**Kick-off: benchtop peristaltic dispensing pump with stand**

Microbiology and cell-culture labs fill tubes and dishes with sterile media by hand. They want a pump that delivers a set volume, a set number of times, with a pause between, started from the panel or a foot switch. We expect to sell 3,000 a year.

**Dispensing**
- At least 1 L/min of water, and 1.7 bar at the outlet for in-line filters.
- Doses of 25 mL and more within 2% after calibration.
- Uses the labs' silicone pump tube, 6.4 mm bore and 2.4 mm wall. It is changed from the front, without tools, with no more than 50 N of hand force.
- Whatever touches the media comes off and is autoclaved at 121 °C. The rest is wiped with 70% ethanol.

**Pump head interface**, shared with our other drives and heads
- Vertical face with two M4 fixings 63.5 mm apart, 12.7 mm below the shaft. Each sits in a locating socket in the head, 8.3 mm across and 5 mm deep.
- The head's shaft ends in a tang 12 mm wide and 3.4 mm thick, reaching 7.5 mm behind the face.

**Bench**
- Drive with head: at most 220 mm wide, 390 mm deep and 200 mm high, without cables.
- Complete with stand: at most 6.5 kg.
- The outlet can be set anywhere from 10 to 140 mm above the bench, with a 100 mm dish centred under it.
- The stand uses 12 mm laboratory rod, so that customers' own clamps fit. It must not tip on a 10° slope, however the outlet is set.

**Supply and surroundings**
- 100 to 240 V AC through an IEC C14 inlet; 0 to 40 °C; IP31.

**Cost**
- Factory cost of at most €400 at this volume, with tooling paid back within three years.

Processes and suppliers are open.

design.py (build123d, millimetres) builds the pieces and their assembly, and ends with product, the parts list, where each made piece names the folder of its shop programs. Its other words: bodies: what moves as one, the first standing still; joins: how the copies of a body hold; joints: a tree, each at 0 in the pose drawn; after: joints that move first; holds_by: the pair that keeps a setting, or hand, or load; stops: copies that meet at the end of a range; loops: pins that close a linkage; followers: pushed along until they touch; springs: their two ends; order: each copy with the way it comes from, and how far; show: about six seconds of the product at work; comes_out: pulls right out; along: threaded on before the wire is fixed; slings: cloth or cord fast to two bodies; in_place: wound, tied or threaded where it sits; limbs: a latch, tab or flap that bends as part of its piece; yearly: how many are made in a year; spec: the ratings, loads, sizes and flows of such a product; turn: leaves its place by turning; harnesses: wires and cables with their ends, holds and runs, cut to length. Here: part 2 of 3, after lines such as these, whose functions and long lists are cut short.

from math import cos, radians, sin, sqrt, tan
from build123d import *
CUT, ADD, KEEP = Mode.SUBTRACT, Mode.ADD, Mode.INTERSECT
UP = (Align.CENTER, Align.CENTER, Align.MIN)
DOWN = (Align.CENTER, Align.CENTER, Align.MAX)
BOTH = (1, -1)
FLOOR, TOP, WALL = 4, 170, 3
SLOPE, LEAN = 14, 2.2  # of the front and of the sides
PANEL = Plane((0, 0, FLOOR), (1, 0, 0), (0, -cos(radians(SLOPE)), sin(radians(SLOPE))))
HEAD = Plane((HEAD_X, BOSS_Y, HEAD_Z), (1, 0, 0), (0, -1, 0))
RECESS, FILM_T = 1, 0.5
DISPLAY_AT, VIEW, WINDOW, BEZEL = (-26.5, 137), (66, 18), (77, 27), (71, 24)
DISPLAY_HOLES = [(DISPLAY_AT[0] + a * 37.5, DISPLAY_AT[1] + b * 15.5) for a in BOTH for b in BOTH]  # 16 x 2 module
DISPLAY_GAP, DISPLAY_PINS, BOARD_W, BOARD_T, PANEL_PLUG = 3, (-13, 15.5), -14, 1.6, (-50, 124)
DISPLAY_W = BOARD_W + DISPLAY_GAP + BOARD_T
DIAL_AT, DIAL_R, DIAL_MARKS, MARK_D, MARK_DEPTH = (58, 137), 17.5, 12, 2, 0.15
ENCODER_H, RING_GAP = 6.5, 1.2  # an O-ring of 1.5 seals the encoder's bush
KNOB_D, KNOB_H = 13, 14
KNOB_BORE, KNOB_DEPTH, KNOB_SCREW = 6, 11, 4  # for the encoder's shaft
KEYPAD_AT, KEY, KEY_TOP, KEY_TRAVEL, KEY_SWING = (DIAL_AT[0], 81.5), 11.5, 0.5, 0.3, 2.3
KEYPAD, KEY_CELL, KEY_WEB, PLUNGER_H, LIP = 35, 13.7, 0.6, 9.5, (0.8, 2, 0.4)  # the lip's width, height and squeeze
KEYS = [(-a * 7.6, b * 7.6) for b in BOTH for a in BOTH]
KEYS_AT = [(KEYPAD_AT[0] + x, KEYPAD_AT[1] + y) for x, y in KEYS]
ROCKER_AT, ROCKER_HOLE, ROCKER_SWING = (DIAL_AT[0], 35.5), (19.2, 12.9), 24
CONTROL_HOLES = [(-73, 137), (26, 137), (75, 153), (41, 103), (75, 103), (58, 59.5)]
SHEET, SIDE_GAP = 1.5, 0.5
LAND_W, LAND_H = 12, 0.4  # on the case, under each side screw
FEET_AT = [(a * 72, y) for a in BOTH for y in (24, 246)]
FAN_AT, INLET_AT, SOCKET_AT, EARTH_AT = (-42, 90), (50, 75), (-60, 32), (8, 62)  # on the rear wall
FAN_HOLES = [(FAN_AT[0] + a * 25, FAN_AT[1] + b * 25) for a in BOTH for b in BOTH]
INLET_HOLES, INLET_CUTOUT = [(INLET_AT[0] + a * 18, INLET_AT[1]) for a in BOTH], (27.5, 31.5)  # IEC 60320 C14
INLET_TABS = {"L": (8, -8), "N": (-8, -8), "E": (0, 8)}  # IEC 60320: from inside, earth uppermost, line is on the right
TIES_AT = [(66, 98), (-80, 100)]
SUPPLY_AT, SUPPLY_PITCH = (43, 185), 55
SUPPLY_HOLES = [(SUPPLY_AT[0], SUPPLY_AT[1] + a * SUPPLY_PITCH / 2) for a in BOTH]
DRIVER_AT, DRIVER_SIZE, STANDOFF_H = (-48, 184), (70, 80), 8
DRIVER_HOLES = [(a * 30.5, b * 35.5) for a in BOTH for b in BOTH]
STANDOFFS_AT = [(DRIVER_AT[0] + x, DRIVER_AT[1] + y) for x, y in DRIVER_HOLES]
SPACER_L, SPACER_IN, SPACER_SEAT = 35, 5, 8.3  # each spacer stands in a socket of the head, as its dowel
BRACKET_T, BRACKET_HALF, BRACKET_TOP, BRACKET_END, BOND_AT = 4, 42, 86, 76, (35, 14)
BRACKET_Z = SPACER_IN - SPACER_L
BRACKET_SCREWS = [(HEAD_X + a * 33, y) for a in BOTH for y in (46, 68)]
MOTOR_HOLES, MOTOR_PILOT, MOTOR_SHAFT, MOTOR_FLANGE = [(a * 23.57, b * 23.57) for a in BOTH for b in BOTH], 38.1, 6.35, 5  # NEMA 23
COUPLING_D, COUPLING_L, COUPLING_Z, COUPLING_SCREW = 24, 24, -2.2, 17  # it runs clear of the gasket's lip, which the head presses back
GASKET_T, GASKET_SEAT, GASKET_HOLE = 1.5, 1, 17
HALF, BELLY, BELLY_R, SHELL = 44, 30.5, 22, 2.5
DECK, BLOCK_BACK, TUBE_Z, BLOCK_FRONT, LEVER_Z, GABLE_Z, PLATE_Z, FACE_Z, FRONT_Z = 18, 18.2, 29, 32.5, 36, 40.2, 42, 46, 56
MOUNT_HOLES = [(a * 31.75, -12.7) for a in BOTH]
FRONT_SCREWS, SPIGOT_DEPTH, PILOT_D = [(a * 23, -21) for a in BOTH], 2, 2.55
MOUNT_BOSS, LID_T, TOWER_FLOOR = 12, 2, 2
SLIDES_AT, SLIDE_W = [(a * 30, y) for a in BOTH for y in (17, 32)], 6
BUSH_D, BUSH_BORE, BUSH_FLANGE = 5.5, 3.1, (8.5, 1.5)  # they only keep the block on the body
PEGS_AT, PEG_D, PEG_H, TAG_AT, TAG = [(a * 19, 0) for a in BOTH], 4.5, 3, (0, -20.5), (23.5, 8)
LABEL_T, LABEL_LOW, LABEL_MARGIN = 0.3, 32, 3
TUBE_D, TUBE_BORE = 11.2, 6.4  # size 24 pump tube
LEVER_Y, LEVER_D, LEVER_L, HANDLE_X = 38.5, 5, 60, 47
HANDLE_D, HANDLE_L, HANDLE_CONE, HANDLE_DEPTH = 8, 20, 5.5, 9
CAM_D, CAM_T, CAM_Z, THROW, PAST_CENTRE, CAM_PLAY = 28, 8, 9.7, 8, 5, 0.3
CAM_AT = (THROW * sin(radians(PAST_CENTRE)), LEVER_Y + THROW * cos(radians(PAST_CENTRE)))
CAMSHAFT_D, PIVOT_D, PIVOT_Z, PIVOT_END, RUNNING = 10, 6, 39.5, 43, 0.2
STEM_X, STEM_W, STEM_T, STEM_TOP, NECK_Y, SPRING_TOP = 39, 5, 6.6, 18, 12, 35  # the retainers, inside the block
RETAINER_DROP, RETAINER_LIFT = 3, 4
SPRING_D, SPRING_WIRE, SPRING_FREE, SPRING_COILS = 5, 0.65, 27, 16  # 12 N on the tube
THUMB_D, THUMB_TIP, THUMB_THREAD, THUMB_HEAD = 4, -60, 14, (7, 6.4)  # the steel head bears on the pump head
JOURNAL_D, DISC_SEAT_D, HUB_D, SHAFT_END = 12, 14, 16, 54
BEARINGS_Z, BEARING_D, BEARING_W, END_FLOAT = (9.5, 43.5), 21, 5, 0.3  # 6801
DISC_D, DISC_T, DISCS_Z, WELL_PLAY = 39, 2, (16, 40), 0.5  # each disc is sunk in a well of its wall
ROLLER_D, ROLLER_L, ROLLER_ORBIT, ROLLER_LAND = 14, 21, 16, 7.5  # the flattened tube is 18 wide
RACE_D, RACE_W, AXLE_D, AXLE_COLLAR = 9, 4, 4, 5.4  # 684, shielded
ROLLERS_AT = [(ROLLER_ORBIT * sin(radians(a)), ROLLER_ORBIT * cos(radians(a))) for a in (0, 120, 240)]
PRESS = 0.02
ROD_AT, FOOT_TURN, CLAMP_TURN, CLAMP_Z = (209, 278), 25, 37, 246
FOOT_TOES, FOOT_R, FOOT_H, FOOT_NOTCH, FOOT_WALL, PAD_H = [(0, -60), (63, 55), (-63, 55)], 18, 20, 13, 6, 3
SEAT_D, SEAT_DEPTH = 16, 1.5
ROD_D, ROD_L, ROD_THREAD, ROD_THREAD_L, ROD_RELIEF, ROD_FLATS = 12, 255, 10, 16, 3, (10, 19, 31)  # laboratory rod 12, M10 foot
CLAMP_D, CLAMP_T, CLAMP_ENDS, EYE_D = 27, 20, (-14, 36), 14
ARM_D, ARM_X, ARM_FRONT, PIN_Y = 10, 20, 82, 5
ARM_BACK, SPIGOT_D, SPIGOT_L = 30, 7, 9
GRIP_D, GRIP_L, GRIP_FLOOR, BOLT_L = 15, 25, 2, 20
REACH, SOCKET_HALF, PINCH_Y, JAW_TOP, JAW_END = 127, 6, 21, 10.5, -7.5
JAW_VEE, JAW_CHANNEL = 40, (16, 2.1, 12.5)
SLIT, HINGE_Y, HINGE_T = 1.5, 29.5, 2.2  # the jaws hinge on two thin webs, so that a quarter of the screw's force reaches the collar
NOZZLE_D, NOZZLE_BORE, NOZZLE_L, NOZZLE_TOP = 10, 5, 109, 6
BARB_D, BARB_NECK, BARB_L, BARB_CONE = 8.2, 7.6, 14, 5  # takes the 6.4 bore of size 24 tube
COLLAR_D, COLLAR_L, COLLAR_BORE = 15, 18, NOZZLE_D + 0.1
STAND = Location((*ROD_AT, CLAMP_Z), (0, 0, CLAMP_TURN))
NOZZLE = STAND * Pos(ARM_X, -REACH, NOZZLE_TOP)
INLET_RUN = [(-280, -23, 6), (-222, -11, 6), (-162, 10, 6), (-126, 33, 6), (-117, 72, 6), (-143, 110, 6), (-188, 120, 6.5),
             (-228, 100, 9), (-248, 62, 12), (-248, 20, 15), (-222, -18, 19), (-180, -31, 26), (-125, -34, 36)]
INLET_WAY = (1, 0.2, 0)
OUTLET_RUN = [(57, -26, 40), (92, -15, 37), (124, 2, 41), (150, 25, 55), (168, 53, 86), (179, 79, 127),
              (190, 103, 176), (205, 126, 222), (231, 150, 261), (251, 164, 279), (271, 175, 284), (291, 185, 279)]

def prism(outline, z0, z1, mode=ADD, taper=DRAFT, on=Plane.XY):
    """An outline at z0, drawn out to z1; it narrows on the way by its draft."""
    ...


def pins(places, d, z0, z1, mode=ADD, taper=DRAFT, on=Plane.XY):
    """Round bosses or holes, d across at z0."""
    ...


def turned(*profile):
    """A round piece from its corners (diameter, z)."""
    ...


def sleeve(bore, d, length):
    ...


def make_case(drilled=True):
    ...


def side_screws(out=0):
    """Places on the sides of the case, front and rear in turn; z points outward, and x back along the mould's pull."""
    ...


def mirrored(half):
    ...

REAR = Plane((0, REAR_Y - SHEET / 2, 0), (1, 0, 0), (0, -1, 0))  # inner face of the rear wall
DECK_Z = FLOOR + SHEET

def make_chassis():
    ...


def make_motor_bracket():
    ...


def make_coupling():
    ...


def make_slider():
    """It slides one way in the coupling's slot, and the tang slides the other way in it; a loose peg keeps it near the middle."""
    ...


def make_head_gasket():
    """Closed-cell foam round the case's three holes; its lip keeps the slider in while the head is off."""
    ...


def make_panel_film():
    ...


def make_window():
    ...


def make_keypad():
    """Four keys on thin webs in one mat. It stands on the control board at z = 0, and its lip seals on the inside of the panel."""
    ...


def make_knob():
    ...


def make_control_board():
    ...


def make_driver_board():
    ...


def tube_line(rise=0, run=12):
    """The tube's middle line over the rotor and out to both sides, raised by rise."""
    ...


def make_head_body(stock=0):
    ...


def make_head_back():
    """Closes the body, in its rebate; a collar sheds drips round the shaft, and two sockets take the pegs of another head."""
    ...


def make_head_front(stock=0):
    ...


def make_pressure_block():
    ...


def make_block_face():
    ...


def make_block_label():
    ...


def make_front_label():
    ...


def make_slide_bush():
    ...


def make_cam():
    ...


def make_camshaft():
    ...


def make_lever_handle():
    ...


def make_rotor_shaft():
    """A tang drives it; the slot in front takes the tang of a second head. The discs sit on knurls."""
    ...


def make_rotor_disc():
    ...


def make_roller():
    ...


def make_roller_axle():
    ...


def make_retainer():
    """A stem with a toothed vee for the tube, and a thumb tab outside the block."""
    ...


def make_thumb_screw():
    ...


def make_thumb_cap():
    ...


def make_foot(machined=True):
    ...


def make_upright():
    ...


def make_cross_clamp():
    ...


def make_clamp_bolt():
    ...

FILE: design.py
def make_clamp_knob():
    """Moulded round the head of a hexagon bolt, which stands on z = 0."""
    end = GRIP_L - GRIP_FLOOR
    with BuildPart() as knob:
        pins([(0, 0)], GRIP_D, -GRIP_FLOOR, end, taper=1)
        pins([p.position for p in PolarLocations(GRIP_D / 2 - 0.6, 6, 0).local_locations], 3.4, -GRIP_FLOOR, end - 1, taper=1.5)
        pins([(0, 0)], 10.2, end, 3.5 + GRIP_FLOOR, CUT, 1)
        add(make_clamp_bolt(), mode=CUT)
    return knob.part


def arm_profile():
    end = ARM_FRONT + SPIGOT_L
    return [(ARM_D - 2, -ARM_BACK), (ARM_D, 1 - ARM_BACK), (ARM_D, ARM_FRONT), (SPIGOT_D - 0.1, ARM_FRONT), (SPIGOT_D - 0.1, end - 0.5), (SPIGOT_D - 1, end)]


def make_arm():
    with BuildPart() as arm:
        add(turned((0, -ARM_BACK), *arm_profile(), (0, ARM_FRONT + SPIGOT_L)))
        pins([(0, ARM_FRONT + PIN_Y)], 2 - PRESS, -ARM_D, ARM_D, CUT, 0, Plane.YZ)
    return arm.part


def jaw_channel():
    """The room between the two lips at the end of each jaw."""
    return Pos(0, JAW_END, (JAW_TOP - SOCKET_HALF) / 2) * Box(*JAW_CHANNEL, align=(Align.CENTER, Align.MIN, Align.CENTER), mode=Mode.PRIVATE)


def make_nozzle_holder(drilled=True):
    """A socket for the arm and two vee jaws that a screw draws together; the nozzle stands on the z axis."""
    back, low, neck = REACH - ARM_FRONT, -SOCKET_HALF, PINCH_Y - 3.5
    seat = [(x, (COLLAR_D / 2 - 0.02 - x * cos(radians(JAW_VEE))) / sin(radians(JAW_VEE))) for x in (5, COLLAR_D / 2 + 0.3)]
    with BuildPart() as holder:
        with BuildSketch(mode=Mode.PRIVATE) as plan:
            Polygon(*mirrored([(SLIT / 2, HINGE_Y), (SLIT / 2, neck), (5, 7), *seat, *((x, -y) for x, y in seat[::-1]), (5, JAW_END),
                               (10.5, JAW_END), (10.5, 8), (SOCKET_HALF, neck), (SOCKET_HALF, back)]), align=None)
            with Locations((0, HINGE_Y)):
                Circle(SOCKET_HALF - HINGE_T, mode=CUT)
        for a in BOTH:
            prism(plan.sketch, 0, 12 * a)
        with BuildSketch(Plane.YZ):
            with BuildLine():
                Polyline((neck, SOCKET_HALF), (back + 1, SOCKET_HALF), (back + 1, low), (JAW_END - 1, low), (JAW_END - 1, JAW_TOP), (2, JAW_TOP))
                TangentArc((2, JAW_TOP), (neck, SOCKET_HALF), tangent=(1, 0))
            make_face()
        extrude(amount=12, both=True, mode=KEEP)
        add(jaw_channel(), mode=CUT)
        pins([(0, 0)], SPIGOT_D, -back, SPIGOT_L + 0.5 - back, CUT, 0, Plane.XZ)
        if drilled:
            pins([(back - PIN_Y, 0)], 2, -10, 10, CUT, 0, Plane.YZ)
            pins([(PINCH_Y, 0)], 3.4, -10, 10, CUT, 0, Plane.YZ)
            pins([(PINCH_Y, 0)], 4, 4 - SOCKET_HALF, -10, CUT, 0, Plane.YZ)
    return holder.part


def nozzle_profile():
    cone = BARB_L - BARB_CONE
    return [(NOZZLE_D - 1, -NOZZLE_L), (NOZZLE_D, 0.5 - NOZZLE_L), (NOZZLE_D, 0), (BARB_NECK, 0), (BARB_NECK, cone - 1), (BARB_D, cone), (NOZZLE_BORE + 0.6, BARB_L)]


def make_nozzle():
    return turned((NOZZLE_BORE, -NOZZLE_L), *nozzle_profile(), (NOZZLE_BORE, BARB_L))


def collar_profile():
    return [(COLLAR_D - 1, -COLLAR_L), (COLLAR_D, 0.5 - COLLAR_L), (COLLAR_D, -0.5), (COLLAR_D - 1, 0)]


def make_collar():
    return turned((COLLAR_BORE, -COLLAR_L), *collar_profile(), (COLLAR_BORE, 0))


# ---------------------------------------------------------------- bought parts


def flowing(points, start, end, spans=13):
    """Tangent arcs, two a span, along a smooth curve through the points."""
    with BuildLine():
        curve = Spline(*points, tangents=(start, end), tangent_scalars=(1, 1))
    with BuildLine() as arcs:
        for k in range(spans):
            p, q, s, t = curve @ (k / spans), curve @ ((k + 1) / spans), curve % (k / spans), curve % ((k + 1) / spans)
            chord, run = (q - p).length, (q - p).dot(s + t)
            joint = (p + q + (s - t) * chord**2 / (run + sqrt(run**2 + 2 * (1 - s.dot(t)) * chord**2))) / 2
            TangentArc(p, joint, tangent=s)
            TangentArc(q, joint, tangent=-t)
    return arcs.edges()


def make_tube():
    # It is drawn round throughout, though the rollers flatten it
    pinch = tube_line().moved(HEAD.offset(TUBE_Z).location)
    barb = (NOZZLE * Pos(0, 0, BARB_L - BARB_CONE)).position
    path = Wire([*flowing([*INLET_RUN, pinch @ 0], INLET_WAY, pinch % 0), *pinch.edges(),
                 *flowing([pinch @ 1, *OUTLET_RUN, barb], pinch % 1, (0, 0, -1)), Edge.make_line(barb, NOZZLE.position)])
    with BuildPart() as tube:
        with BuildSketch(Plane(INLET_RUN[0], z_dir=INLET_WAY)):
            Circle(TUBE_D / 2)
            Circle(TUBE_BORE / 2, mode=CUT)
        sweep(path=path)
    return tube.part


def make_screw(d, length, head_d, head_h):
    return turned((0, -length), (d, -length), (d, 0), (head_d, 0), (head_d, head_h / 2), (head_d * 0.6, head_h), (0, head_h))


def make_hexagon(across, height, bore=0, shank=(0, 0)):
    """A nut, bolt or spacer."""
    with BuildPart() as part:
        with BuildSketch():
            RegularPolygon(across / 2, 6, major_radius=False)
        extrude(amount=height)
        if shank[0]:
            Cylinder(shank[0] / 2, shank[1], align=DOWN)
        if bore:
            pins([(0, 0)], bore, height, max(height - 12, 0), CUT, 0)
    return part.part


def make_motor():
    with BuildPart() as motor:
        Box(56.4, 56.4, 56, align=DOWN)
        chamfer(motor.edges().filter_by(Axis.Z), 3)
        Cylinder(MOTOR_PILOT / 2, 1.6, align=UP)
        pins([(0, 0)], MOTOR_SHAFT + 0.06, 2, -40, CUT, 0)
        pins(MOTOR_HOLES, 5, 0, -MOTOR_FLANGE, CUT, 0)
        pins(MOTOR_HOLES, 10, -MOTOR_FLANGE, -56, CUT, 0)
    return motor.part


def make_flatted_shaft(d, z0, z1, flat, flat_from):
    with BuildPart() as shaft:
        pins([(0, 0)], d, z0, z1, taper=0)
        with Locations((0, flat, flat_from)):
            Box(d, d, z1, align=(Align.CENTER, Align.MIN, Align.MIN), mode=CUT)
    return shaft.part


def make_supply():
    with BuildPart() as supply:
        Box(82, 99, 30, align=UP)
        with Locations((0, -49.5, 14)):
            Box(82, 28, 16, align=UP, mode=CUT)  # the terminal strip lies open
        pins([(0, a * SUPPLY_PITCH / 2) for a in BOTH], 3, 0, 4, CUT, 0)
    return supply.part


def make_fan():
    with BuildPart() as fan:
        with BuildSketch():
            RectangleRounded(60, 60, 4)
            Circle(28.5, mode=CUT)
            Circle(13)
            with PolarLocations(20, 7):
                Rectangle(18, 4)
            with GridLocations(50, 50, 2, 2):
                Circle(1.7, mode=CUT)
        extrude(amount=15)
    return fan.part


def make_inlet():
    """The flange bears at z = 0, and the tabs point along z."""
    with BuildPart() as inlet:
        with BuildSketch():
            RectangleRounded(44, 34, 5)
            with GridLocations(36, 0, 2, 1):
                Circle(1.7, mode=CUT)
        extrude(amount=-3)
        Box(INLET_CUTOUT[0] - 0.4, INLET_CUTOUT[1] - 0.4, 19, align=UP)
        with Locations((0, 5, -3)):
            Box(24.5, 16.5, 17, align=UP, mode=CUT)
        with Locations((-7, 3, 0), (7, 3, 0), (0, 7, 0)):
            Box(2, 4, 14, align=UP)
        with Locations(*[(*p, 19) for p in INLET_TABS.values()]):
            Box(4.8, 0.8, 8, align=UP)
    return inlet.part


def make_display():
    """Its board lies under z = 0; a pin header stands between it and the control board."""
    with BuildPart() as display:
        Box(80, 36, BOARD_T, align=DOWN)
        Box(*BEZEL, 7, align=UP)
        pins([(x - DISPLAY_AT[0], y - DISPLAY_AT[1]) for x, y in DISPLAY_HOLES], 2.9, 0, -BOARD_T, CUT, 0)
        with Locations(DISPLAY_PINS):
            Box(40.6, 2.5, DISPLAY_W - BOARD_W, align=DOWN)
    return display.part


def make_switch_body(size, height, bush_d, bush_h, bore):
    with BuildPart() as body:
        Box(size, size, height, align=UP)
        Cylinder(bush_d / 2, bush_h, align=UP)
        pins([(0, 0)], bore, 1, bush_h, CUT, 0)
    return body.part


def make_rocker_body():
    with BuildPart() as body:
        Box(21, 15, 2, align=UP)
        Box(19, 12.7, 11, align=DOWN)
        with BuildSketch(Plane.XZ):
            Polygon(*mirrored([(9.5, -8), (10.1, -3.2), (10.1, -2.5)]), align=None)
        extrude(amount=3, both=True)
        with Locations((0, 0, 2)):
            Box(17.4, 10.4, 7, align=DOWN, mode=CUT)
        with Locations((-3.5, 0, -11), (3.5, 0, -11)):
            Box(0.8, 4.8, 6, align=DOWN)
        pins([(0, 0)], 2.1, -6, 6, CUT, 0, Plane.XZ)
    return body.part


def make_rocker():
    with BuildPart() as rocker:
        with BuildSketch(Plane.XZ):
            Polygon((-7.5, -1.5), (7.5, -1.5), (7.5, 3.8), (0, 2.6), (-7.5, 3.8), align=None)
        extrude(amount=5, both=True)
        pins([(0, 0)], 2, -5.9, 5.9, taper=0, on=Plane.XZ)
    return rocker.part


if __name__ == "__main__":
    head, panel, rear = HEAD.location, PANEL.location, REAR.location
    flip = Rot(180, 0, 0)
    motor = head * Pos(0, 0, BRACKET_Z - BRACKET_T)
    bond = motor * Pos(*BOND_AT, 0) * flip
    coupling = head * Pos(0, 0, COUPLING_Z)
    knob = panel * Pos(*DIAL_AT, 0.5)
    rocker = panel * Pos(*ROCKER_AT, FILM_T - RECESS)
    driver = Pos(*DRIVER_AT, FLOOR + STANDOFF_H)
    foot = Location((*ROD_AT, PAD_H), (0, 0, FOOT_TURN))
    arm = STAND * Pos(ARM_X, 0, 0) * Rot(90, 0, 0)
    holder = STAND * Pos(ARM_X, -REACH, 0)
    grips = [STAND * Pos(-ROD_D / 2 - BOLT_L, 0, 0) * Rot(0, -90, 0), STAND * Pos(ARM_X + ARM_D / 2 + BOLT_L, 0, 0) * Rot(0, 90, 0)]
    races = [head * Pos(*p, TUBE_Z + z) for p in ROLLERS_AT for z in (-ROLLER_L / 2, ROLLER_L / 2 - RACE_W)]
    bush_z = DECK - SHELL - 0.1 - BUSH_FLANGE[1]
    assembly = Compound(children=[
        Pos() * make_chassis(),  # Chassis-1
        *[Pos(*p, FLOOR) * turned((0, -4), (16.8, -4), (20, 0), (0, 0)) for p in FEET_AT],  # Rubber foot
        *[Pos(*p, FLOOR) * sleeve(3, 4.2, STANDOFF_H) for p in STANDOFFS_AT],  # Standoff
        rear * Pos(*EARTH_AT, -SHEET) * sleeve(0, 4, 12),  # Earth stud-1
        *[place * sleeve(4.3, 8, 0.5) for place in (rear * Pos(*EARTH_AT, 0), rear * Pos(*EARTH_AT, 4.6), bond * Pos(0, 0, 0.9))],  # Earth washer
        *[rear * Pos(*EARTH_AT, z) * make_hexagon(7, 3.2, 4) for z in (0.5, 5.1)],  # Earth nut
        bond * Pos(0, 0, 1.4) * make_screw(4, 6, 8, 3.1),  # Earth screw-1
        Pos() * make_motor_bracket(),  # Motor bracket-1
        *[Pos(*p, FLOOR) * flip * make_screw(4, 6, 7.6, 2.2) for p in BRACKET_SCREWS],  # Bracket screw
        motor * make_motor(),  # Motor-1
        motor * make_flatted_shaft(MOTOR_SHAFT, -39.9, 21, 2.6, 6),  # Motor shaft-1
        *[motor * Pos(*p, -MOTOR_FLANGE) * flip * sleeve(4.3, 8, 0.5) for p in MOTOR_HOLES],  # Motor washer
        *[motor * Pos(*p, -MOTOR_FLANGE - 0.5) * flip * make_screw(4, 10, 7, 4) for p in MOTOR_HOLES],  # Motor screw
        coupling * make_coupling(),  # Coupling-1
        coupling * Pos(0, 2.6, -COUPLING_SCREW) * Rot(-90, 0, 0) * Pos(0, 0, 8) * turned((0, -8), (4, -8), (4, 0), (0, 0)),  # Coupling screw-1
        coupling * make_slider(),  # Slider-1
        *[head * Pos(*p, BRACKET_Z) * make_hexagon(7, SPACER_L, 4, (4, 6)) for p in MOUNT_HOLES],  # Spacer
        Pos(*SUPPLY_AT, DECK_Z) * make_supply(),  # Power supply-1
        *[Pos(*p, FLOOR) * flip * make_screw(3, 5, 5.6, 2.4) for p in SUPPLY_HOLES],  # Supply screw
        driver * make_driver_board(),  # Driver board-1
        *[driver * Pos(*p, BOARD_T) * make_screw(3, 6, 5.6, 2.4) for p in DRIVER_HOLES],  # Driver screw
        rear * Pos(*FAN_AT, 0) * make_fan(),  # Fan-1
        *[rear * Pos(*p, -SHEET) * flip * make_screw(3, 22, 5.6, 2.4) for p in FAN_HOLES],  # Fan screw
        *[rear * Pos(*p, 15) * make_hexagon(5.5, 4, 3) for p in FAN_HOLES],  # Fan nut
        rear * Pos(*INLET_AT, -SHEET) * make_inlet(),  # Mains inlet-1
        *[rear * Pos(*p, -SHEET - 3) * flip * make_screw(3, 10, 5.6, 2.4) for p in INLET_HOLES],  # Inlet screw
        *[rear * Pos(*p, 0) * make_hexagon(5.5, 4, 3) for p in INLET_HOLES],  # Inlet nut
        rear * Pos(*SOCKET_AT, -SHEET) * turned((0, 4), (9, 4), (9, -5), (12, -5), (12, -2), (15, -2), (15, 0), (12, 0), (12, 10), (0, 10)),  # Foot switch socket-1
        rear * Pos(*SOCKET_AT, 0) * make_hexagon(18, 6, 12),  # Socket nut-1
        Pos() * make_case(),  # Case-1
        *[place * turned((3, -3), (4, -3), (4, 0), (3, 0)) for place in side_screws(LAND_H)[::2]],  # Case insert
        *[place * make_screw(3, 8, 5.7, 1.65) for place in side_screws(SIDE_GAP + SHEET)],  # Case screw
        head * Pos(0, 0, -GASKET_SEAT) * make_head_gasket(),  # Head gasket-1
        panel * Pos(*DISPLAY_AT, -RECESS - FILM_T) * make_window(),  # Window-1
        panel * Pos(0, 0, -RECESS) * make_panel_film(),  # Panel film-1
        panel * Pos(*DISPLAY_AT, DISPLAY_W) * make_display(),  # Display-1
        *[panel * Pos(*p, BOARD_W) * sleeve(2.7, 5, DISPLAY_GAP) for p in DISPLAY_HOLES],  # Display spacer
        *[panel * Pos(*p, DISPLAY_W) * make_screw(2.5, 10, 5, 2.1) for p in DISPLAY_HOLES],  # Display screw
        *[panel * Pos(*p, BOARD_W - BOARD_T) * flip * make_hexagon(5, 2, 2.5) for p in DISPLAY_HOLES],  # Display nut
        panel * Pos(0, 0, BOARD_W - BOARD_T) * make_control_board(),  # Control board-1
        *[panel * Pos(*p, BOARD_W - BOARD_T) * flip * make_screw(2.9, 9.5, 5.5, 2.4) for p in CONTROL_HOLES],  # Board screw
        *[panel * Pos(*p, BOARD_W) * make_switch_body(6, 3.5, 5, 3.6, 3.6) for p in KEYS_AT],  # Key switch
        *[panel * Pos(*p, BOARD_W + 1 + KEY_TRAVEL) * sleeve(0, 3.5, PLUNGER_H - 1 - KEY_TRAVEL) for p in KEYS_AT],  # Key plunger
        panel * Pos(*KEYPAD_AT, BOARD_W) * make_keypad(),  # Keypad-1
        panel * Pos(*DIAL_AT, BOARD_W) * make_switch_body(12, ENCODER_H, 7, 13, 6.06),  # Encoder-1
        panel * Pos(*DIAL_AT, BOARD_W + ENCODER_H + RING_GAP / 2) * Torus(4.25, 0.75),  # Encoder seal-1
        panel * Pos(*DIAL_AT, BOARD_W) * Rot(0, 0, 180) * make_flatted_shaft(6, 1.05, 25, 1.5, 15),  # Encoder shaft-1
        knob * make_knob(),  # Knob-1
        knob * Pos(0, -1.5, KNOB_SCREW) * Rot(90, 0, 0) * Pos(0, 0, 5) * turned((0, -5), (3, -5), (3, 0), (0, 0)),  # Knob screw-1
        rocker * make_rocker_body(),  # Mains switch-1
        rocker * Rot(0, ROCKER_SWING / 2, 0) * make_rocker(),  # Rocker-1
        head * make_head_body(),  # Head body-1
        head * make_head_front(),  # Head front-1
        head * make_head_back(),  # Head back-1
        *[head * Pos(*p, DECK - SHELL - TOWER_FLOOR) * flip * make_screw(2.9, 25, 5.5, 2.4) for p in FRONT_SCREWS],  # Front screw
        head * Pos(*TAG_AT, FRONT_Z - LABEL_T) * make_front_label(),  # Front label-1
        head * make_rotor_shaft(),  # Rotor shaft-1
        *[head * Pos(0, 0, z) * sleeve(JOURNAL_D, 14.9, BEARING_W) for z in BEARINGS_Z],  # Shaft bearing inner
        *[head * Pos(0, 0, z) * sleeve(15, BEARING_D, BEARING_W) for z in BEARINGS_Z],  # Shaft bearing outer
        *[head * Pos(0, 0, z) * make_rotor_disc() for z in DISCS_Z],  # Rotor disc
        *[head * Pos(*p, TUBE_Z) * make_roller_axle() for p in ROLLERS_AT],  # Roller axle
        *[head * Pos(*p, TUBE_Z) * make_roller() for p in ROLLERS_AT],  # Roller
        *[place * sleeve(AXLE_D, 5.6, RACE_W) for place in races],  # Roller bearing inner
        *[place * sleeve(5.7, RACE_D, RACE_W) for place in races],  # Roller bearing outer
        head * make_pressure_block(),  # Pressure block-1
        head * make_block_face(),  # Block face-1
        head * Pos(0, 0, FACE_Z - LABEL_T) * make_block_label(),  # Block label-1
        *[head * Pos(*p, bush_z) * make_slide_bush() for p in SLIDES_AT],  # Slide bush
        *[head * Pos(*p, bush_z) * flip * make_screw(2.9, 25, 5.5, 2.4) for p in SLIDES_AT],  # Slide screw
        head * Pos(0, LEVER_Y, 0) * make_camshaft(),  # Camshaft-1
        head * Pos(0, LEVER_Y, CAM_Z) * make_cam(),  # Cam-1
        head * Pos(-CAMSHAFT_D / 2, LEVER_Y, LEVER_Z) * Rot(0, 90, 0) * sleeve(0, LEVER_D, LEVER_L),  # Lever-1
        head * Pos(HANDLE_X, LEVER_Y, LEVER_Z) * Rot(0, 90, 0) * make_lever_handle(),  # Lever handle-1
        *[head * Pos(0, 0, TUBE_Z) * Rot(0, turn, 0) * make_retainer() for turn in (0, 180)],  # Retainer
        *[head * Pos(a * STEM_X, STEM_TOP, TUBE_Z) * Rot(-90, 0, 0) * sleeve(SPRING_D - 2 * SPRING_WIRE, SPRING_D, SPRING_TOP - STEM_TOP) for a in BOTH],  # Retainer spring
        *[head * Pos(*p, FRONT_Z) * make_thumb_screw() for p in MOUNT_HOLES],  # Thumb screw
        *[head * Pos(*p, FRONT_Z) * make_thumb_cap() for p in MOUNT_HOLES],  # Thumb cap
        Pos() * make_tube(),  # Tube-1
        foot * make_foot(),  # Foot-1
        *[foot * Pos(*p, 0) * turned((0, -PAD_H), (13.6, -PAD_H), (16, 0), (0, 0)) for p in FOOT_TOES],  # Foot pad
        foot * Pos(0, 0, FOOT_H - SEAT_DEPTH) * make_upright(),  # Upright-1
        STAND * make_cross_clamp(),  # Cross clamp-1
        *[place * make_clamp_bolt() for place in grips],  # Clamp bolt
        *[place * make_clamp_knob() for place in grips],  # Clamp knob
        arm * make_arm(),  # Arm-1
        holder * make_nozzle_holder(),  # Nozzle holder-1
        arm * Pos(-SOCKET_HALF, 0, ARM_FRONT + PIN_Y) * Rot(0, 90, 0) * sleeve(0, 2, 12),  # Holder pin-1
        holder * Pos(-SOCKET_HALF, PINCH_Y, 0) * Rot(0, -90, 0) * turned((3, -4), (4, -4), (4, 0), (3, 0)),  # Holder insert-1
        holder * Pos(SOCKET_HALF, PINCH_Y, 0) * Rot(0, 90, 0) * make_screw(3, 16, 5.6, 2.4),  # Holder screw-1
        NOZZLE * make_nozzle(),  # Nozzle-1
        NOZZLE * make_collar(),  # Collar-1
    ])


def copies(name, count, first=1):
    return [f"{name}-{k}" for k in range(first, first + count)]


def put(names, way, travel):
    return {"put": [names] if isinstance(names, str) else names, "from": list(way), "travel": travel}


def made(name, material, finish, **more):
    return {name: {"folder": name.lower().replace(" ", "_"), "material": material, "finish": finish, **more}}


def bought(name, what, **more):
    return {name: {"bought": what, **more}}


def thread(male, d, pitch, start, end):
    return {"male": male, "d": d, "pitch": pitch, "from": list(start), "to": list(end)}


def on_head(*p):
    return list(HEAD.from_local_coords(p))


def on_panel(*p):
    return list(PANEL.from_local_coords(p))


def on_rear(*p):
    return list(REAR.from_local_coords(p))


def on_stand(*p):
    return list((STAND * Pos(p)).position)


def plug(ref, board="Driver board-1"):
    return {"board": board, "ref": ref}


def ends(on, by, out, **places):
    """Single wire ends on the terminals of one part."""
    return {"on": on, "by": by, "at": [sum(v) / len(places) for v in zip(*places.values())], "out": list(out), "pins": places}


def terminals(**xs):
    return {"row": ABOVE, **ends("Power supply-1", "fork M3", FORE, **{name: [SUPPLY_AT[0] + x, SUPPLY_AT[1] - 44, DECK_Z + 14] for name, x in xs.items()})}


def tie(k):
    return {"tie": "Chassis-1", "at": [*TIES_AT[k - 1], DECK_Z + 3.5], "along": FORE}


def act(name, joint, grip, at, by, curve, hold="Chassis-1"):
    return {"act": name, "joint": joint, "from": curve[0][0], "to": curve[-1][0], "grip": grip, "at": at, "hold": hold, "by": by, "curve": curve, "source": "worked"}


FORE, AFT, ABOVE, BELOW, RIGHT = (0, -1, 0), (0, 1, 0), (0, 0, 1), (0, 0, -1), (1, 0, 0)
OUT, IN = PANEL.z_dir, -PANEL.z_dir
ALONG, REACH_WAY = STAND.x_axis.direction, -STAND.y_axis.direction
SIDES = [(a, 0, tan(radians(LEAN))) for a in BOTH]
WHITE, IVORY, STEEL, BLACK = "#e6e5e1 plastic", "#dcd9cf plastic", "stainless steel", "black plastic"
STEPPER, LOCK_WASHER = "stepper motor NEMA 23 x 56, 1.26 Nm, 2.8 A, 2.5 mH, 24 V 27 W", "toothed lock washer DIN 6798 A 4.3"
SHAFT_BEARING = "sealed ball bearing 6801-2RS, 12 x 21 x 5"
HANDLE_AT, SQUEEZE = on_head(HANDLE_X + HANDLE_L / 2, LEVER_Y, LEVER_Z), [["Pressure block-1", "Tube-1"], ["Cam-1", "Head body-1"], "flattening the tube"]
ROLLER_RACES = [(f"Roller-{(k + 1) // 2}", f"Roller axle-{(k + 1) // 2}", f"Roller bearing inner-{k}", f"Roller bearing outer-{k}") for k in range(1, 7)]

product = {
    "name": "Benchtop peristaltic dispensing pump with stand",
    "yearly": 3000,
    "pieces": {
        **made("Case", "ABS V0", WHITE),
        **made("Chassis", "steel DC01", "#e6e5e1 paint"),
        **made("Motor bracket", "mild steel S235", "zinc steel"),
        **made("Coupling", "stainless steel 303", STEEL),
        **made("Slider", "acetal (POM)", BLACK),
        **made("Head gasket", "foam", "black rubber"),
        **made("Panel film", "PET", BLACK),
        **made("Window", "PET", "clear"),
        **made("Keypad", "silicone", "#4a4d55 plastic"),
        **made("Knob", "aluminium 6061-T6", "black anodised"),
        **made("Control board", "FR4", "green plastic"),
        **made("Driver board", "FR4", "green plastic"),
        **made("Head body", "PPS-GF40", IVORY),
        **made("Head front", "PPS-GF40", IVORY),
        **made("Head back", "PPS-GF40", IVORY),
        **made("Pressure block", "PPS-GF40", IVORY),
        **made("Block face", "PPS-GF40", IVORY),
        **made("Block label", "PET", BLACK),
        **made("Front label", "PET", BLACK),
        **made("Slide bush", "stainless steel 303", STEEL),
        **made("Cam", "acetal (POM)", WHITE),
        **made("Camshaft", "stainless steel 303", STEEL),
        **made("Lever handle", "stainless steel 303", STEEL),
        **made("Rotor shaft", "stainless steel 303", STEEL),
        **made("Rotor disc", "stainless steel 304", STEEL),
        **made("Roller", "stainless steel 303", STEEL),
        **made("Roller axle", "stainless steel 303", STEEL),
        **made("Retainer", "acetal (POM)", WHITE),
        **made("Retainer spring", "stainless spring steel 301", STEEL),
        **made("Thumb screw", "stainless steel 304", STEEL, threads=[thread(True, 4, 0.7, (0, 0, THUMB_TIP), (0, 0, THUMB_TIP + THUMB_THREAD))]),
        **made("Thumb cap", "PA6", BLACK),
        **made("Foot", "cast iron", "#c9cac8 paint", threads=[thread(False, ROD_THREAD, 1.5, (0, 0, FOOT_H - SEAT_DEPTH), (0, 0, 0))]),
        **made("Upright", "stainless steel 303", STEEL, threads=[thread(True, ROD_THREAD, 1.5, (0, 0, -ROD_THREAD_L), (0, 0, -ROD_RELIEF))]),
        **made("Cross clamp", "aluminium A380", "#e6e5e1 paint"),
        **made("Clamp knob", "PA6", "#a3121a plastic"),
        **made("Arm", "stainless steel 303", STEEL),
        **made("Nozzle holder", "acetal (POM)", IVORY),
        **made("Nozzle", "stainless steel 316", STEEL),
        **made("Collar", "stainless steel 316", STEEL),
        **bought("Tube", "platinum-cured silicone pump tube, size 24, 6.4 x 2.4", material="silicone", finish="#c4c8cc plastic", tube=TUBE_D),
        **bought("Motor", STEPPER, finish="blackened steel", grams=685),
        **bought("Motor shaft", STEPPER, finish=STEEL, grams=15),
        **bought("Power supply", "enclosed power supply 100-240 V AC to 24 V 50 W", finish="aluminium", grams=230,
                 threads=[thread(False, 3, 0.5, (0, a * SUPPLY_PITCH / 2, 0), (0, a * SUPPLY_PITCH / 2, 4)) for a in BOTH]),

        **bought("Fan", "fan 60 x 15, 24 V 1.5 W", finish=BLACK, grams=35),
        **bought("Mains inlet", "IEC C14 inlet with 5 x 20 fuse T2A, 250 V", finish=BLACK, grams=18),
        **bought("Foot switch socket", "GX12 panel socket, 2 pins", finish="chrome", grams=8, threads=[thread(True, 12, 1, (0, 0, 0), (0, 0, 10))]),
        **bought("Mains switch", "snap-in rocker switch 21 x 15, 250 V 6 A", finish=BLACK, material="PA6", grams=3),
        **bought("Rocker", "snap-in rocker switch 21 x 15, 250 V 6 A", finish=BLACK, material="PA6", grams=1),
        **bought("Display", "LCD module 16 x 2, blue, 5 V 0.1 W", finish="#101a40 plastic", grams=32),
        **bought("Key switch", "tactile switch 6 x 6 x 9.5, 2.5 N", finish=BLACK, grams=0.3),
        **bought("Key plunger", "tactile switch 6 x 6 x 9.5, 2.5 N", finish=BLACK, grams=0.1),
        **bought("Encoder", "rotary encoder EC11 with switch, 20 detents", finish="zinc steel", grams=4),
        **bought("Encoder shaft", "rotary encoder EC11 with switch, 20 detents", finish="aluminium", grams=2),
        **bought("Encoder seal", "ORING 7x1.5", material="rubber EPDM"),
        **bought("Display spacer", "nylon spacer 2.7 x 5 x 3", finish=WHITE, material="PA6"),
        **bought("Earth washer", LOCK_WASHER, finish="zinc steel", material="spring steel"),
        **bought("Motor washer", LOCK_WASHER, finish="zinc steel", material="spring steel"),
        **bought("Shaft bearing inner", SHAFT_BEARING, finish="steel", material="bearing steel 100Cr6", grams=2),
        **bought("Shaft bearing outer", SHAFT_BEARING, finish="steel", material="bearing steel 100Cr6", grams=4),
        **bought("Lever", "ISO2338 5x60", finish=STEEL, material="stainless steel 303"),  # A1, 210 HV or more
        **bought("Holder pin", "ISO2338 2x12", finish=STEEL, material="stainless steel 303"),
        **bought("Spacer", "hexagon spacer M4 x 35, male-female", finish="zinc steel", material="mild steel S235",
                 threads=[thread(True, 4, 0.7, (0, 0, 0), (0, 0, -6)), thread(False, 4, 0.7, (0, 0, SPACER_L), (0, 0, SPACER_L - 12))]),
        **{name: {"bought": size} for name, size in {
            "Rubber foot": "FOOT 20x4", "Foot pad": "FOOT 16x3", "Standoff": "STANDOFF M3x8", "Earth stud": "STUD M4x12", "Earth nut": "ISO4032 M4", "Earth screw": "ISO7045 M4x6",
            "Bracket screw": "ISO7380 M4x6", "Motor screw": "ISO4762 M4x10", "Coupling screw": "ISO4026 M4x8", "Knob screw": "ISO4026 M3x5",
            "Supply screw": "ISO7045 M3x5", "Driver screw": "ISO7045 M3x6", "Fan screw": "ISO7045 M3x22", "Fan nut": "ISO10511 M3", "Inlet screw": "ISO7045 M3x10", "Inlet nut": "ISO10511 M3",
            "Socket nut": "ISO4035 M12x1", "Case insert": "INSERT M3x3", "Case screw": "ISO7380 M3x8", "Display screw": "ISO7045 M2.5x10", "Display nut": "ISO4032 M2.5", "Board screw": "TAPPING 2.9x9.5",
            "Front screw": "TAPPING 2.9x25", "Slide screw": "TAPPING 2.9x25", "Clamp bolt": "ISO4017 M5x20",
            "Roller bearing inner": "BEARING 684", "Roller bearing outer": "BEARING 684",
            "Holder insert": "INSERT M3x4", "Holder screw": "ISO7045 M3x16"}.items()},
    },
    "bodies": {
        "frame": ["Chassis-1"],
        "rotor": ["Motor shaft-1", "Coupling-1", "Coupling screw-1", "Slider-1", "Rotor shaft-1", *copies("Shaft bearing inner", 2), *copies("Rotor disc", 2), *copies("Roller axle", 3), *copies("Roller bearing inner", 6)],
        **{f"roller {k}": [f"Roller-{k}", *copies("Roller bearing outer", 2, 2 * k - 1)] for k in (1, 2, 3)},
        "block": ["Pressure block-1", "Block face-1", "Block label-1", *copies("Slide bush", 4), *copies("Slide screw", 4), *copies("Retainer spring", 2)],
        "lever": ["Camshaft-1", "Cam-1", "Lever-1", "Lever handle-1"],
        **{f"retainer {k}": [f"Retainer-{k}"] for k in (1, 2)},
        "knob": ["Encoder shaft-1", "Knob-1", "Knob screw-1"],
        **{f"plunger {k}": [f"Key plunger-{k}"] for k in (1, 2, 3, 4)},
        "rocker": ["Rocker-1"],
        "clamp": ["Cross clamp-1"],
        **{f"clamp screw {k}": [f"Clamp bolt-{k}", f"Clamp knob-{k}"] for k in (1, 2)},
        "arm": ["Arm-1", "Nozzle holder-1", "Holder pin-1", "Holder insert-1", "Holder screw-1", "Nozzle-1", "Collar-1"],
    },
    "joins": [
        *[[part, "Chassis-1", "glue"] for part in copies("Rubber foot", 4)],
        *[[part, "Chassis-1", "press"] for part in [*copies("Standoff", 4), "Earth stud-1"]],  # clinched; the stud in a bare hole, on a masked spot
        ["Coupling screw-1", "Coupling-1", "glue"], *[[part, "Motor bracket-1", "glue"] for part in [*copies("Spacer", 2), *copies("Bracket screw", 4)]],  # thread locker
        *[[part, "Case-1", "press"] for part in copies("Case insert", 2)], ["Holder insert-1", "Nozzle holder-1", "press"],  # knurled and set hot
        ["Window-1", "Case-1", "glue"], ["Panel film-1", "Case-1", "glue"], ["Head gasket-1", "Case-1", "glue"], ["Mains switch-1", "Case-1", "snap"],
        *[[part, "Control board-1", "solder"] for part in [*copies("Key switch", 4), "Encoder-1", "Display-1"]],
        *[[part, "Rotor shaft-1", "press"] for part in [*copies("Rotor disc", 2), *copies("Shaft bearing inner", 2)]],
        *[[axle, disc, "press"] for axle in copies("Roller axle", 3) for disc in copies("Rotor disc", 2)],
        *[join for roller, axle, inner, outer in ROLLER_RACES for join in ([inner, axle, "press"], [outer, roller, "press"])],
        ["Shaft bearing outer-1", "Head body-1", "press"], ["Shaft bearing outer-2", "Head front-1", "press"],  # a light fit; the seats' floors and the shaft's shoulders keep them in
        ["Front label-1", "Head front-1", "glue"], ["Block label-1", "Block face-1", "glue"],
        ["Lever-1", "Camshaft-1", "press"], ["Lever handle-1", "Lever-1", "press"],
        *[[f"Thumb cap-{k}", f"Thumb screw-{k}", "overmould"] for k in (1, 2)],
        *[[part, "Foot-1", "glue"] for part in copies("Foot pad", 3)],
        *[[f"Clamp knob-{k}", f"Clamp bolt-{k}", "overmould"] for k in (1, 2)],
        ["Holder pin-1", "Arm-1", "press"],
        ["Collar-1", "Nozzle-1", "weld"],  # TIG, round both ends, which leaves no open crevice
        ["Collar-1", "Nozzle holder-1", "clamp"],
        ["Tube-1", "Nozzle-1", "press"],  # stretched over the barb, and drawn unstretched
    ],
    "joints": [
        {"name": "rotor", "type": "hinge", "on": "frame", "moves": "rotor", "at": on_head(0, 0, TUBE_Z), "axis": AFT},
        *[{"name": f"roller {k}", "type": "hinge", "on": "rotor", "moves": f"roller {k}", "at": on_head(*p, TUBE_Z), "axis": AFT} for k, p in enumerate(ROLLERS_AT, 1)],
        {"name": "block", "type": "slide", "on": "frame", "moves": "block", "at": on_head(0, LEVER_Y, DECK), "axis": ABOVE},
        # The lever stays where a hand leaves it: shut, by the tube's push on the cam past centre; open, by its own weight
        {"name": "lever", "type": "hinge", "on": "block", "moves": "lever", "at": on_head(0, LEVER_Y, LEVER_Z), "axis": FORE, "range": [0, 180], "holds_by": "hand"},
        *[{"name": f"retainer {k}", "type": "slide", "on": "block", "moves": f"retainer {k}", "at": on_head(a * STEM_X, NECK_Y, TUBE_Z), "axis": ABOVE, "range": [-RETAINER_DROP, RETAINER_LIFT]} for k, a in enumerate(BOTH, 1)],
        # The knob also presses in by 0.5, on the encoder's own switch
        {"name": "knob", "type": "hinge", "on": "frame", "moves": "knob", "at": on_panel(*DIAL_AT, 0), "axis": list(IN), "holds_by": ["Encoder-1", "Encoder shaft-1"]},
        *[{"name": f"plunger {k}", "type": "slide", "on": "frame", "moves": f"plunger {k}", "at": on_panel(*p, 0), "axis": list(IN), "range": [0, KEY_TRAVEL], "holds_by": [f"Key switch-{k}", f"Key plunger-{k}"]} for k, p in enumerate(KEYS_AT, 1)],
        {"name": "rocker", "type": "hinge", "on": "frame", "moves": "rocker", "at": on_panel(*ROCKER_AT, FILM_T - RECESS), "axis": list(-PANEL.y_dir), "range": [0, ROCKER_SWING], "holds_by": ["Mains switch-1", "Rocker-1"]},
        # The clamp swivels all round; its range here ends where the nozzle comes to the case, and the tube is let out to suit
        {"name": "height", "type": "turn-slide", "on": "frame", "moves": "clamp", "at": on_stand(0, 0, 0), "axis": ABOVE, "range": {"slide": [NOZZLE_L - NOZZLE_TOP - CLAMP_Z, 45], "turn": [-104, 220]}, "after": {"clamp screw 1": 360}, "holds_by": ["Clamp bolt-1", "Upright-1"], "comes_out": True},
        {"name": "reach", "type": "turn-slide", "on": "clamp", "moves": "arm", "at": on_stand(ARM_X, 0, 0), "axis": list(REACH_WAY), "range": {"slide": [CLAMP_T / 2 - ARM_FRONT, ARM_BACK + CLAMP_T / 2], "turn": [-180, 180]}, "after": {"clamp screw 2": 360}, "holds_by": ["Clamp bolt-2", "Arm-1"], "comes_out": True},
        *[{"name": f"clamp screw {k}", "type": "screw", "on": "clamp", "moves": f"clamp screw {k}", "at": on_stand(end, 0, 0), "axis": list(ALONG * -a), "pitch": 0.8, "range": [0, 14 * 360], "comes_out": True} for k, a, end in zip((1, 2), BOTH, CLAMP_ENDS)],
    ],
    "loops": [{"between": ["frame", "lever"], "type": "slot", "at": on_head(*CAM_AT, CAM_Z), "axis": FORE, "along": RIGHT}],
    "stops": [
        *[{"joint": "lever", "at": at, "between": ["Lever-1", "Block face-1"]} for at in (0, 180)],
        *[{"joint": f"retainer {k}", "at": at, "between": [f"Retainer-{k}", "Pressure block-1"]} for k in (1, 2) for at in (-RETAINER_DROP, RETAINER_LIFT)],
        {"joint": "clamp screw 1", "at": 0, "between": ["Clamp bolt-1", "Upright-1"]},
        {"joint": "clamp screw 2", "at": 0, "between": ["Clamp bolt-2", "Arm-1"]},
    ],
    "springs": [{"copy": f"Retainer spring-{k}", "from": [f"retainer {k}", on_head(a * STEM_X, STEM_TOP, TUBE_Z)], "to": ["block", on_head(a * STEM_X, SPRING_TOP, TUBE_Z)]} for k, a in enumerate(BOTH, 1)],
    "slings": [["Tube-1", "frame", "arm"]],
    "limbs": [{"name": f"key {k}", "of": "Keypad-1", "box": [[x - KEY / 2 - 0.1, y - KEY / 2 - 0.1, PLUNGER_H - 0.1], [x + KEY / 2 + 0.1, y + KEY / 2 + 0.1, 1 - BOARD_W]],
               "at": on_panel(KEYPAD_AT[0] + x, KEYPAD_AT[1] + y + KEY / 2, BOARD_W + PLUNGER_H), "axis": RIGHT, "range": [0, KEY_SWING]} for k, (x, y) in enumerate(KEYS, 1)],
    "followers": [*[{"joint": f"retainer {k}", "between": [f"Retainer-{k}", "Tube-1"], "toward": -1} for k in (1, 2)],
                  *[{"joint": f"plunger {k}", "between": [f"Key plunger-{k}", f"key {k}"], "toward": -1} for k in (1, 2, 3, 4)]],
    "harnesses": [
        {"name": "Mains", "after": "Socket nut-1",
         "ends": {"inlet": ends("Mains inlet-1", "spade 4.8", FORE, **{pin: on_rear(INLET_AT[0] + x, INLET_AT[1] + z, 22) for pin, (x, z) in INLET_TABS.items()}),
                  "earth": {"on": "Earth stud-1", "by": "ring M4", "at": on_rear(*EARTH_AT, 3.7), "out": ABOVE, "row": FORE},
                  "bracket": {"on": "Earth screw-1", "by": "ring M4", "at": on_head(*BOND_AT, BRACKET_Z - BRACKET_T), "out": RIGHT, "row": AFT},
                  "supply": terminals(E=0, N=9.5, L=19),
                  "switch": ends("Mains switch-1", "spade 4.8", IN, **{pin: on_panel(ROCKER_AT[0] + a * 3.5, ROCKER_AT[1], -14) for pin, a in zip("AB", BOTH)})},
         "holds": {"fork": {"at": [INLET_AT[0], 200, 62], "along": FORE}, "tie": tie(1)},
         "runs": [["inlet", 40, "fork"], ["earth", 95, "fork"], {"via": ["fork", 140, [74, 150, 46], "tie"], "cover": "ties"}, ["supply", 40, "tie"], ["fork", 175, [40, 150, 66], [42, 70, 69], "bracket"],
                  {"via": ["tie", 380, [68, 68, 18], [76, 72, 60], [76, 150, 90], [68, 140, 130], [58, 80, 85], "switch"], "cover": "sleeve"}],  # long enough for the case to come right off
         "wires": [["L", "inlet.L", "switch.A", "0.75 mm2 brown", 1.1], ["L switched", "switch.B", "supply.L", "0.75 mm2 brown", 1.1], ["N", "inlet.N", "supply.N", "0.75 mm2 blue", 1.1],
                   ["PE", "inlet.E", "earth.1", "0.75 mm2 green-yellow"], ["PE", "earth.1", "supply.E", "0.75 mm2 green-yellow"], ["PE", "earth.1", "bracket.1", "0.75 mm2 green-yellow"]]},
        {"name": "24 V", "after": "Earth nut-2", "ends": {"supply": terminals(plus=-19, minus=-9.5), "driver": plug("J1")}, "runs": [["supply", 110, [0, 120, 30], [-14, 145, 45], "driver"]],
         "wires": [["+24V", "supply.plus", "driver.1", "AWG20 red", 2], ["GND", "supply.minus", "driver.2", "AWG20 black", 2]]},
        {"name": "Motor", "after": "Earth nut-2", "ends": {"motor": {"on": "Motor-1", "by": "lead", "at": on_head(0, -22, BRACKET_Z - BRACKET_T - 56), "out": AFT, "row": RIGHT}, "driver": plug("J2")},
         "runs": [{"via": ["motor", 90, "driver"], "cover": "sleeve"}],
         "wires": [[net, f"motor.{k}", f"driver.{k}", f"AWG20 {colour}", 2.8] for k, (net, colour) in enumerate((("A2", "green"), ("A1", "black"), ("B2", "blue"), ("B1", "red")), 1)]},
        {"name": "Panel", "after": "Earth nut-2", "ends": {"driver": plug("J3"), "control": plug("J1", "Control board-1")}, "holds": {"tie": tie(2)},
         "runs": [["driver", 115, "tie"], {"via": ["tie", 400, [-80, 80, 45], [-76, 150, 80], [-66, 190, 115], [-55, 140, 140], "control"], "cover": "spiral"}],  # long enough for the case to come right off
         "wires": [[net, f"driver.{k}", f"control.{k}", f"AWG26 {colour}", 0.1]
                   for k, (net, colour) in enumerate((("+5V", "red"), ("GND", "black"), ("STEP", "yellow"), ("DIR", "green"), ("EN", "blue"), ("FOOT", "white")), 1)]},
        {"name": "Fan", "after": "Earth nut-2", "ends": {"fan": {"on": "Fan-1", "by": "lead", "at": on_rear(FAN_AT[0] + 15, FAN_AT[1] - 30, 10), "out": BELOW, "row": RIGHT}, "driver": plug("J4")},
         "runs": [["fan", 75, "driver"]], "wires": [["+24V", "fan.1", "driver.1", "AWG26 red", 0.1], ["GND", "fan.2", "driver.2", "AWG26 black", 0.1]]},
        {"name": "Foot switch", "after": "Earth nut-2", "ends": {"socket": {"on": "Foot switch socket-1", "by": "solder", "at": on_rear(*SOCKET_AT, 10 - SHEET), "out": FORE, "row": RIGHT, "pitch": 4}, "driver": plug("J5")},
         "runs": [["socket", 65, "driver"]], "wires": [["PEDAL", "socket.1", "driver.1", "AWG26 white", 0.01], ["GND", "socket.2", "driver.2", "AWG26 black", 0.01]]},
    ],
    "spec": {
        "mates": [["Upright-1", "rod 12"], ["Motor bracket-1", "NEMA 23"]],
        "wetted": ["Tube-1", "Nozzle-1"], "meets": ["water", "ethanol", "autoclave"], "range_c": [0, 121],  # only tube and nozzle are autoclaved; the drive runs at 0 to 40
        "bar": 1.7, "rpm": 400, "volts": 230, "watts": 50, "ip": 31, "grams": 5800,
        "flows": [{"of": "water", "bar": 1.7, "in": list(Vector(INLET_RUN[0]) + INLET_WAY), "out": list((NOZZLE * Pos(0, 0, 1 - NOZZLE_L)).position), "open": {"lever": 180}, "shut": {"lever": 0}, "bore": 5}],
        "work": [{"drive": "lever", "by": "hand", "out": "block", "travel": 2 * THROW, "newtons": 150}],
        "loads": [{"joint": "lever", "newtons": 50}, {"joint": "rotor", "newton_metres": 1.26}, {"in": "Tube-1", "bar": 1.7}, {"on": "Nozzle holder-1", "newtons": 3}],
        "acts": [
            act("open the head", "lever", "Lever handle-1", HANDLE_AT, SQUEEZE, [[0, 15], [5, 13], [35, 1], [70, -1.5], [110, 0], [180, 0.2]]),
            act("lift a retainer", "retainer 1", "Retainer-1", on_head(HALF + 4, 24, TUBE_Z), ["Retainer spring-1"], [[0, 12], [RETAINER_LIFT, 17]]),
            act("close the head on the tube", "lever", "Lever handle-1", HANDLE_AT, SQUEEZE, [[180, 0.2], [110, 0.5], [70, 6], [35, 16], [5, 13], [0, 10]]),
            {"act": "hose on barb", "mate": "hose 6.4", "grip": "Nozzle-1", "hold": "Tube-1", "by": [["Tube-1", "Nozzle-1"]], "curve": [[0, 0], [BARB_CONE, 18], [BARB_L, 25]], "source": "worked"},
            act("loosen the red screw", "clamp screw 1", "Clamp knob-1", on_stand(-36, 0, 0), [["Clamp bolt-1", "Upright-1"]], [[0, 400], [20, 15], [360, 10]], "Cross clamp-1"),
            act("set the height", "height.slide", "Cross clamp-1", on_stand(10, 0, 0), [["Cross clamp-1", "Upright-1"]], [[-100, 3], [0, 3]], "Foot-1"),
            act("tighten the red screw", "clamp screw 1", "Clamp knob-1", on_stand(-36, 0, 0), [["Clamp bolt-1", "Upright-1"]], [[360, 10], [20, 15], [0, 600]], "Cross clamp-1"),
            act("switch on", "rocker", "Rocker-1", on_panel(ROCKER_AT[0] - 6, ROCKER_AT[1], 4), ["the switch's toggle spring"], [[0, 1], [10, 4], [14, -1], [ROCKER_SWING, 0]]),
            act("knob detent", "knob", "Knob-1", on_panel(*DIAL_AT, KNOB_H / 2), ["the encoder's detent"], [[0, 2], [5, 12], [13, -4], [18, 2]]),
            act("key press", "key 4", "Keypad-1", on_panel(*KEYS_AT[3], KEY_TOP), ["the switch's dome"], [[0, 0.3], [1.2, 3], [1.9, 2], [KEY_SWING, 4]]),
        ],
    },
    "order": [
        {"put": ["Chassis-1"]},
        put(copies("Standoff", 4), BELOW, 12), put("Earth stud-1", AFT, 15), put("Earth washer-1", FORE, 30), put("Earth nut-1", FORE, 30), put(copies("Rubber foot", 4), BELOW, 5),
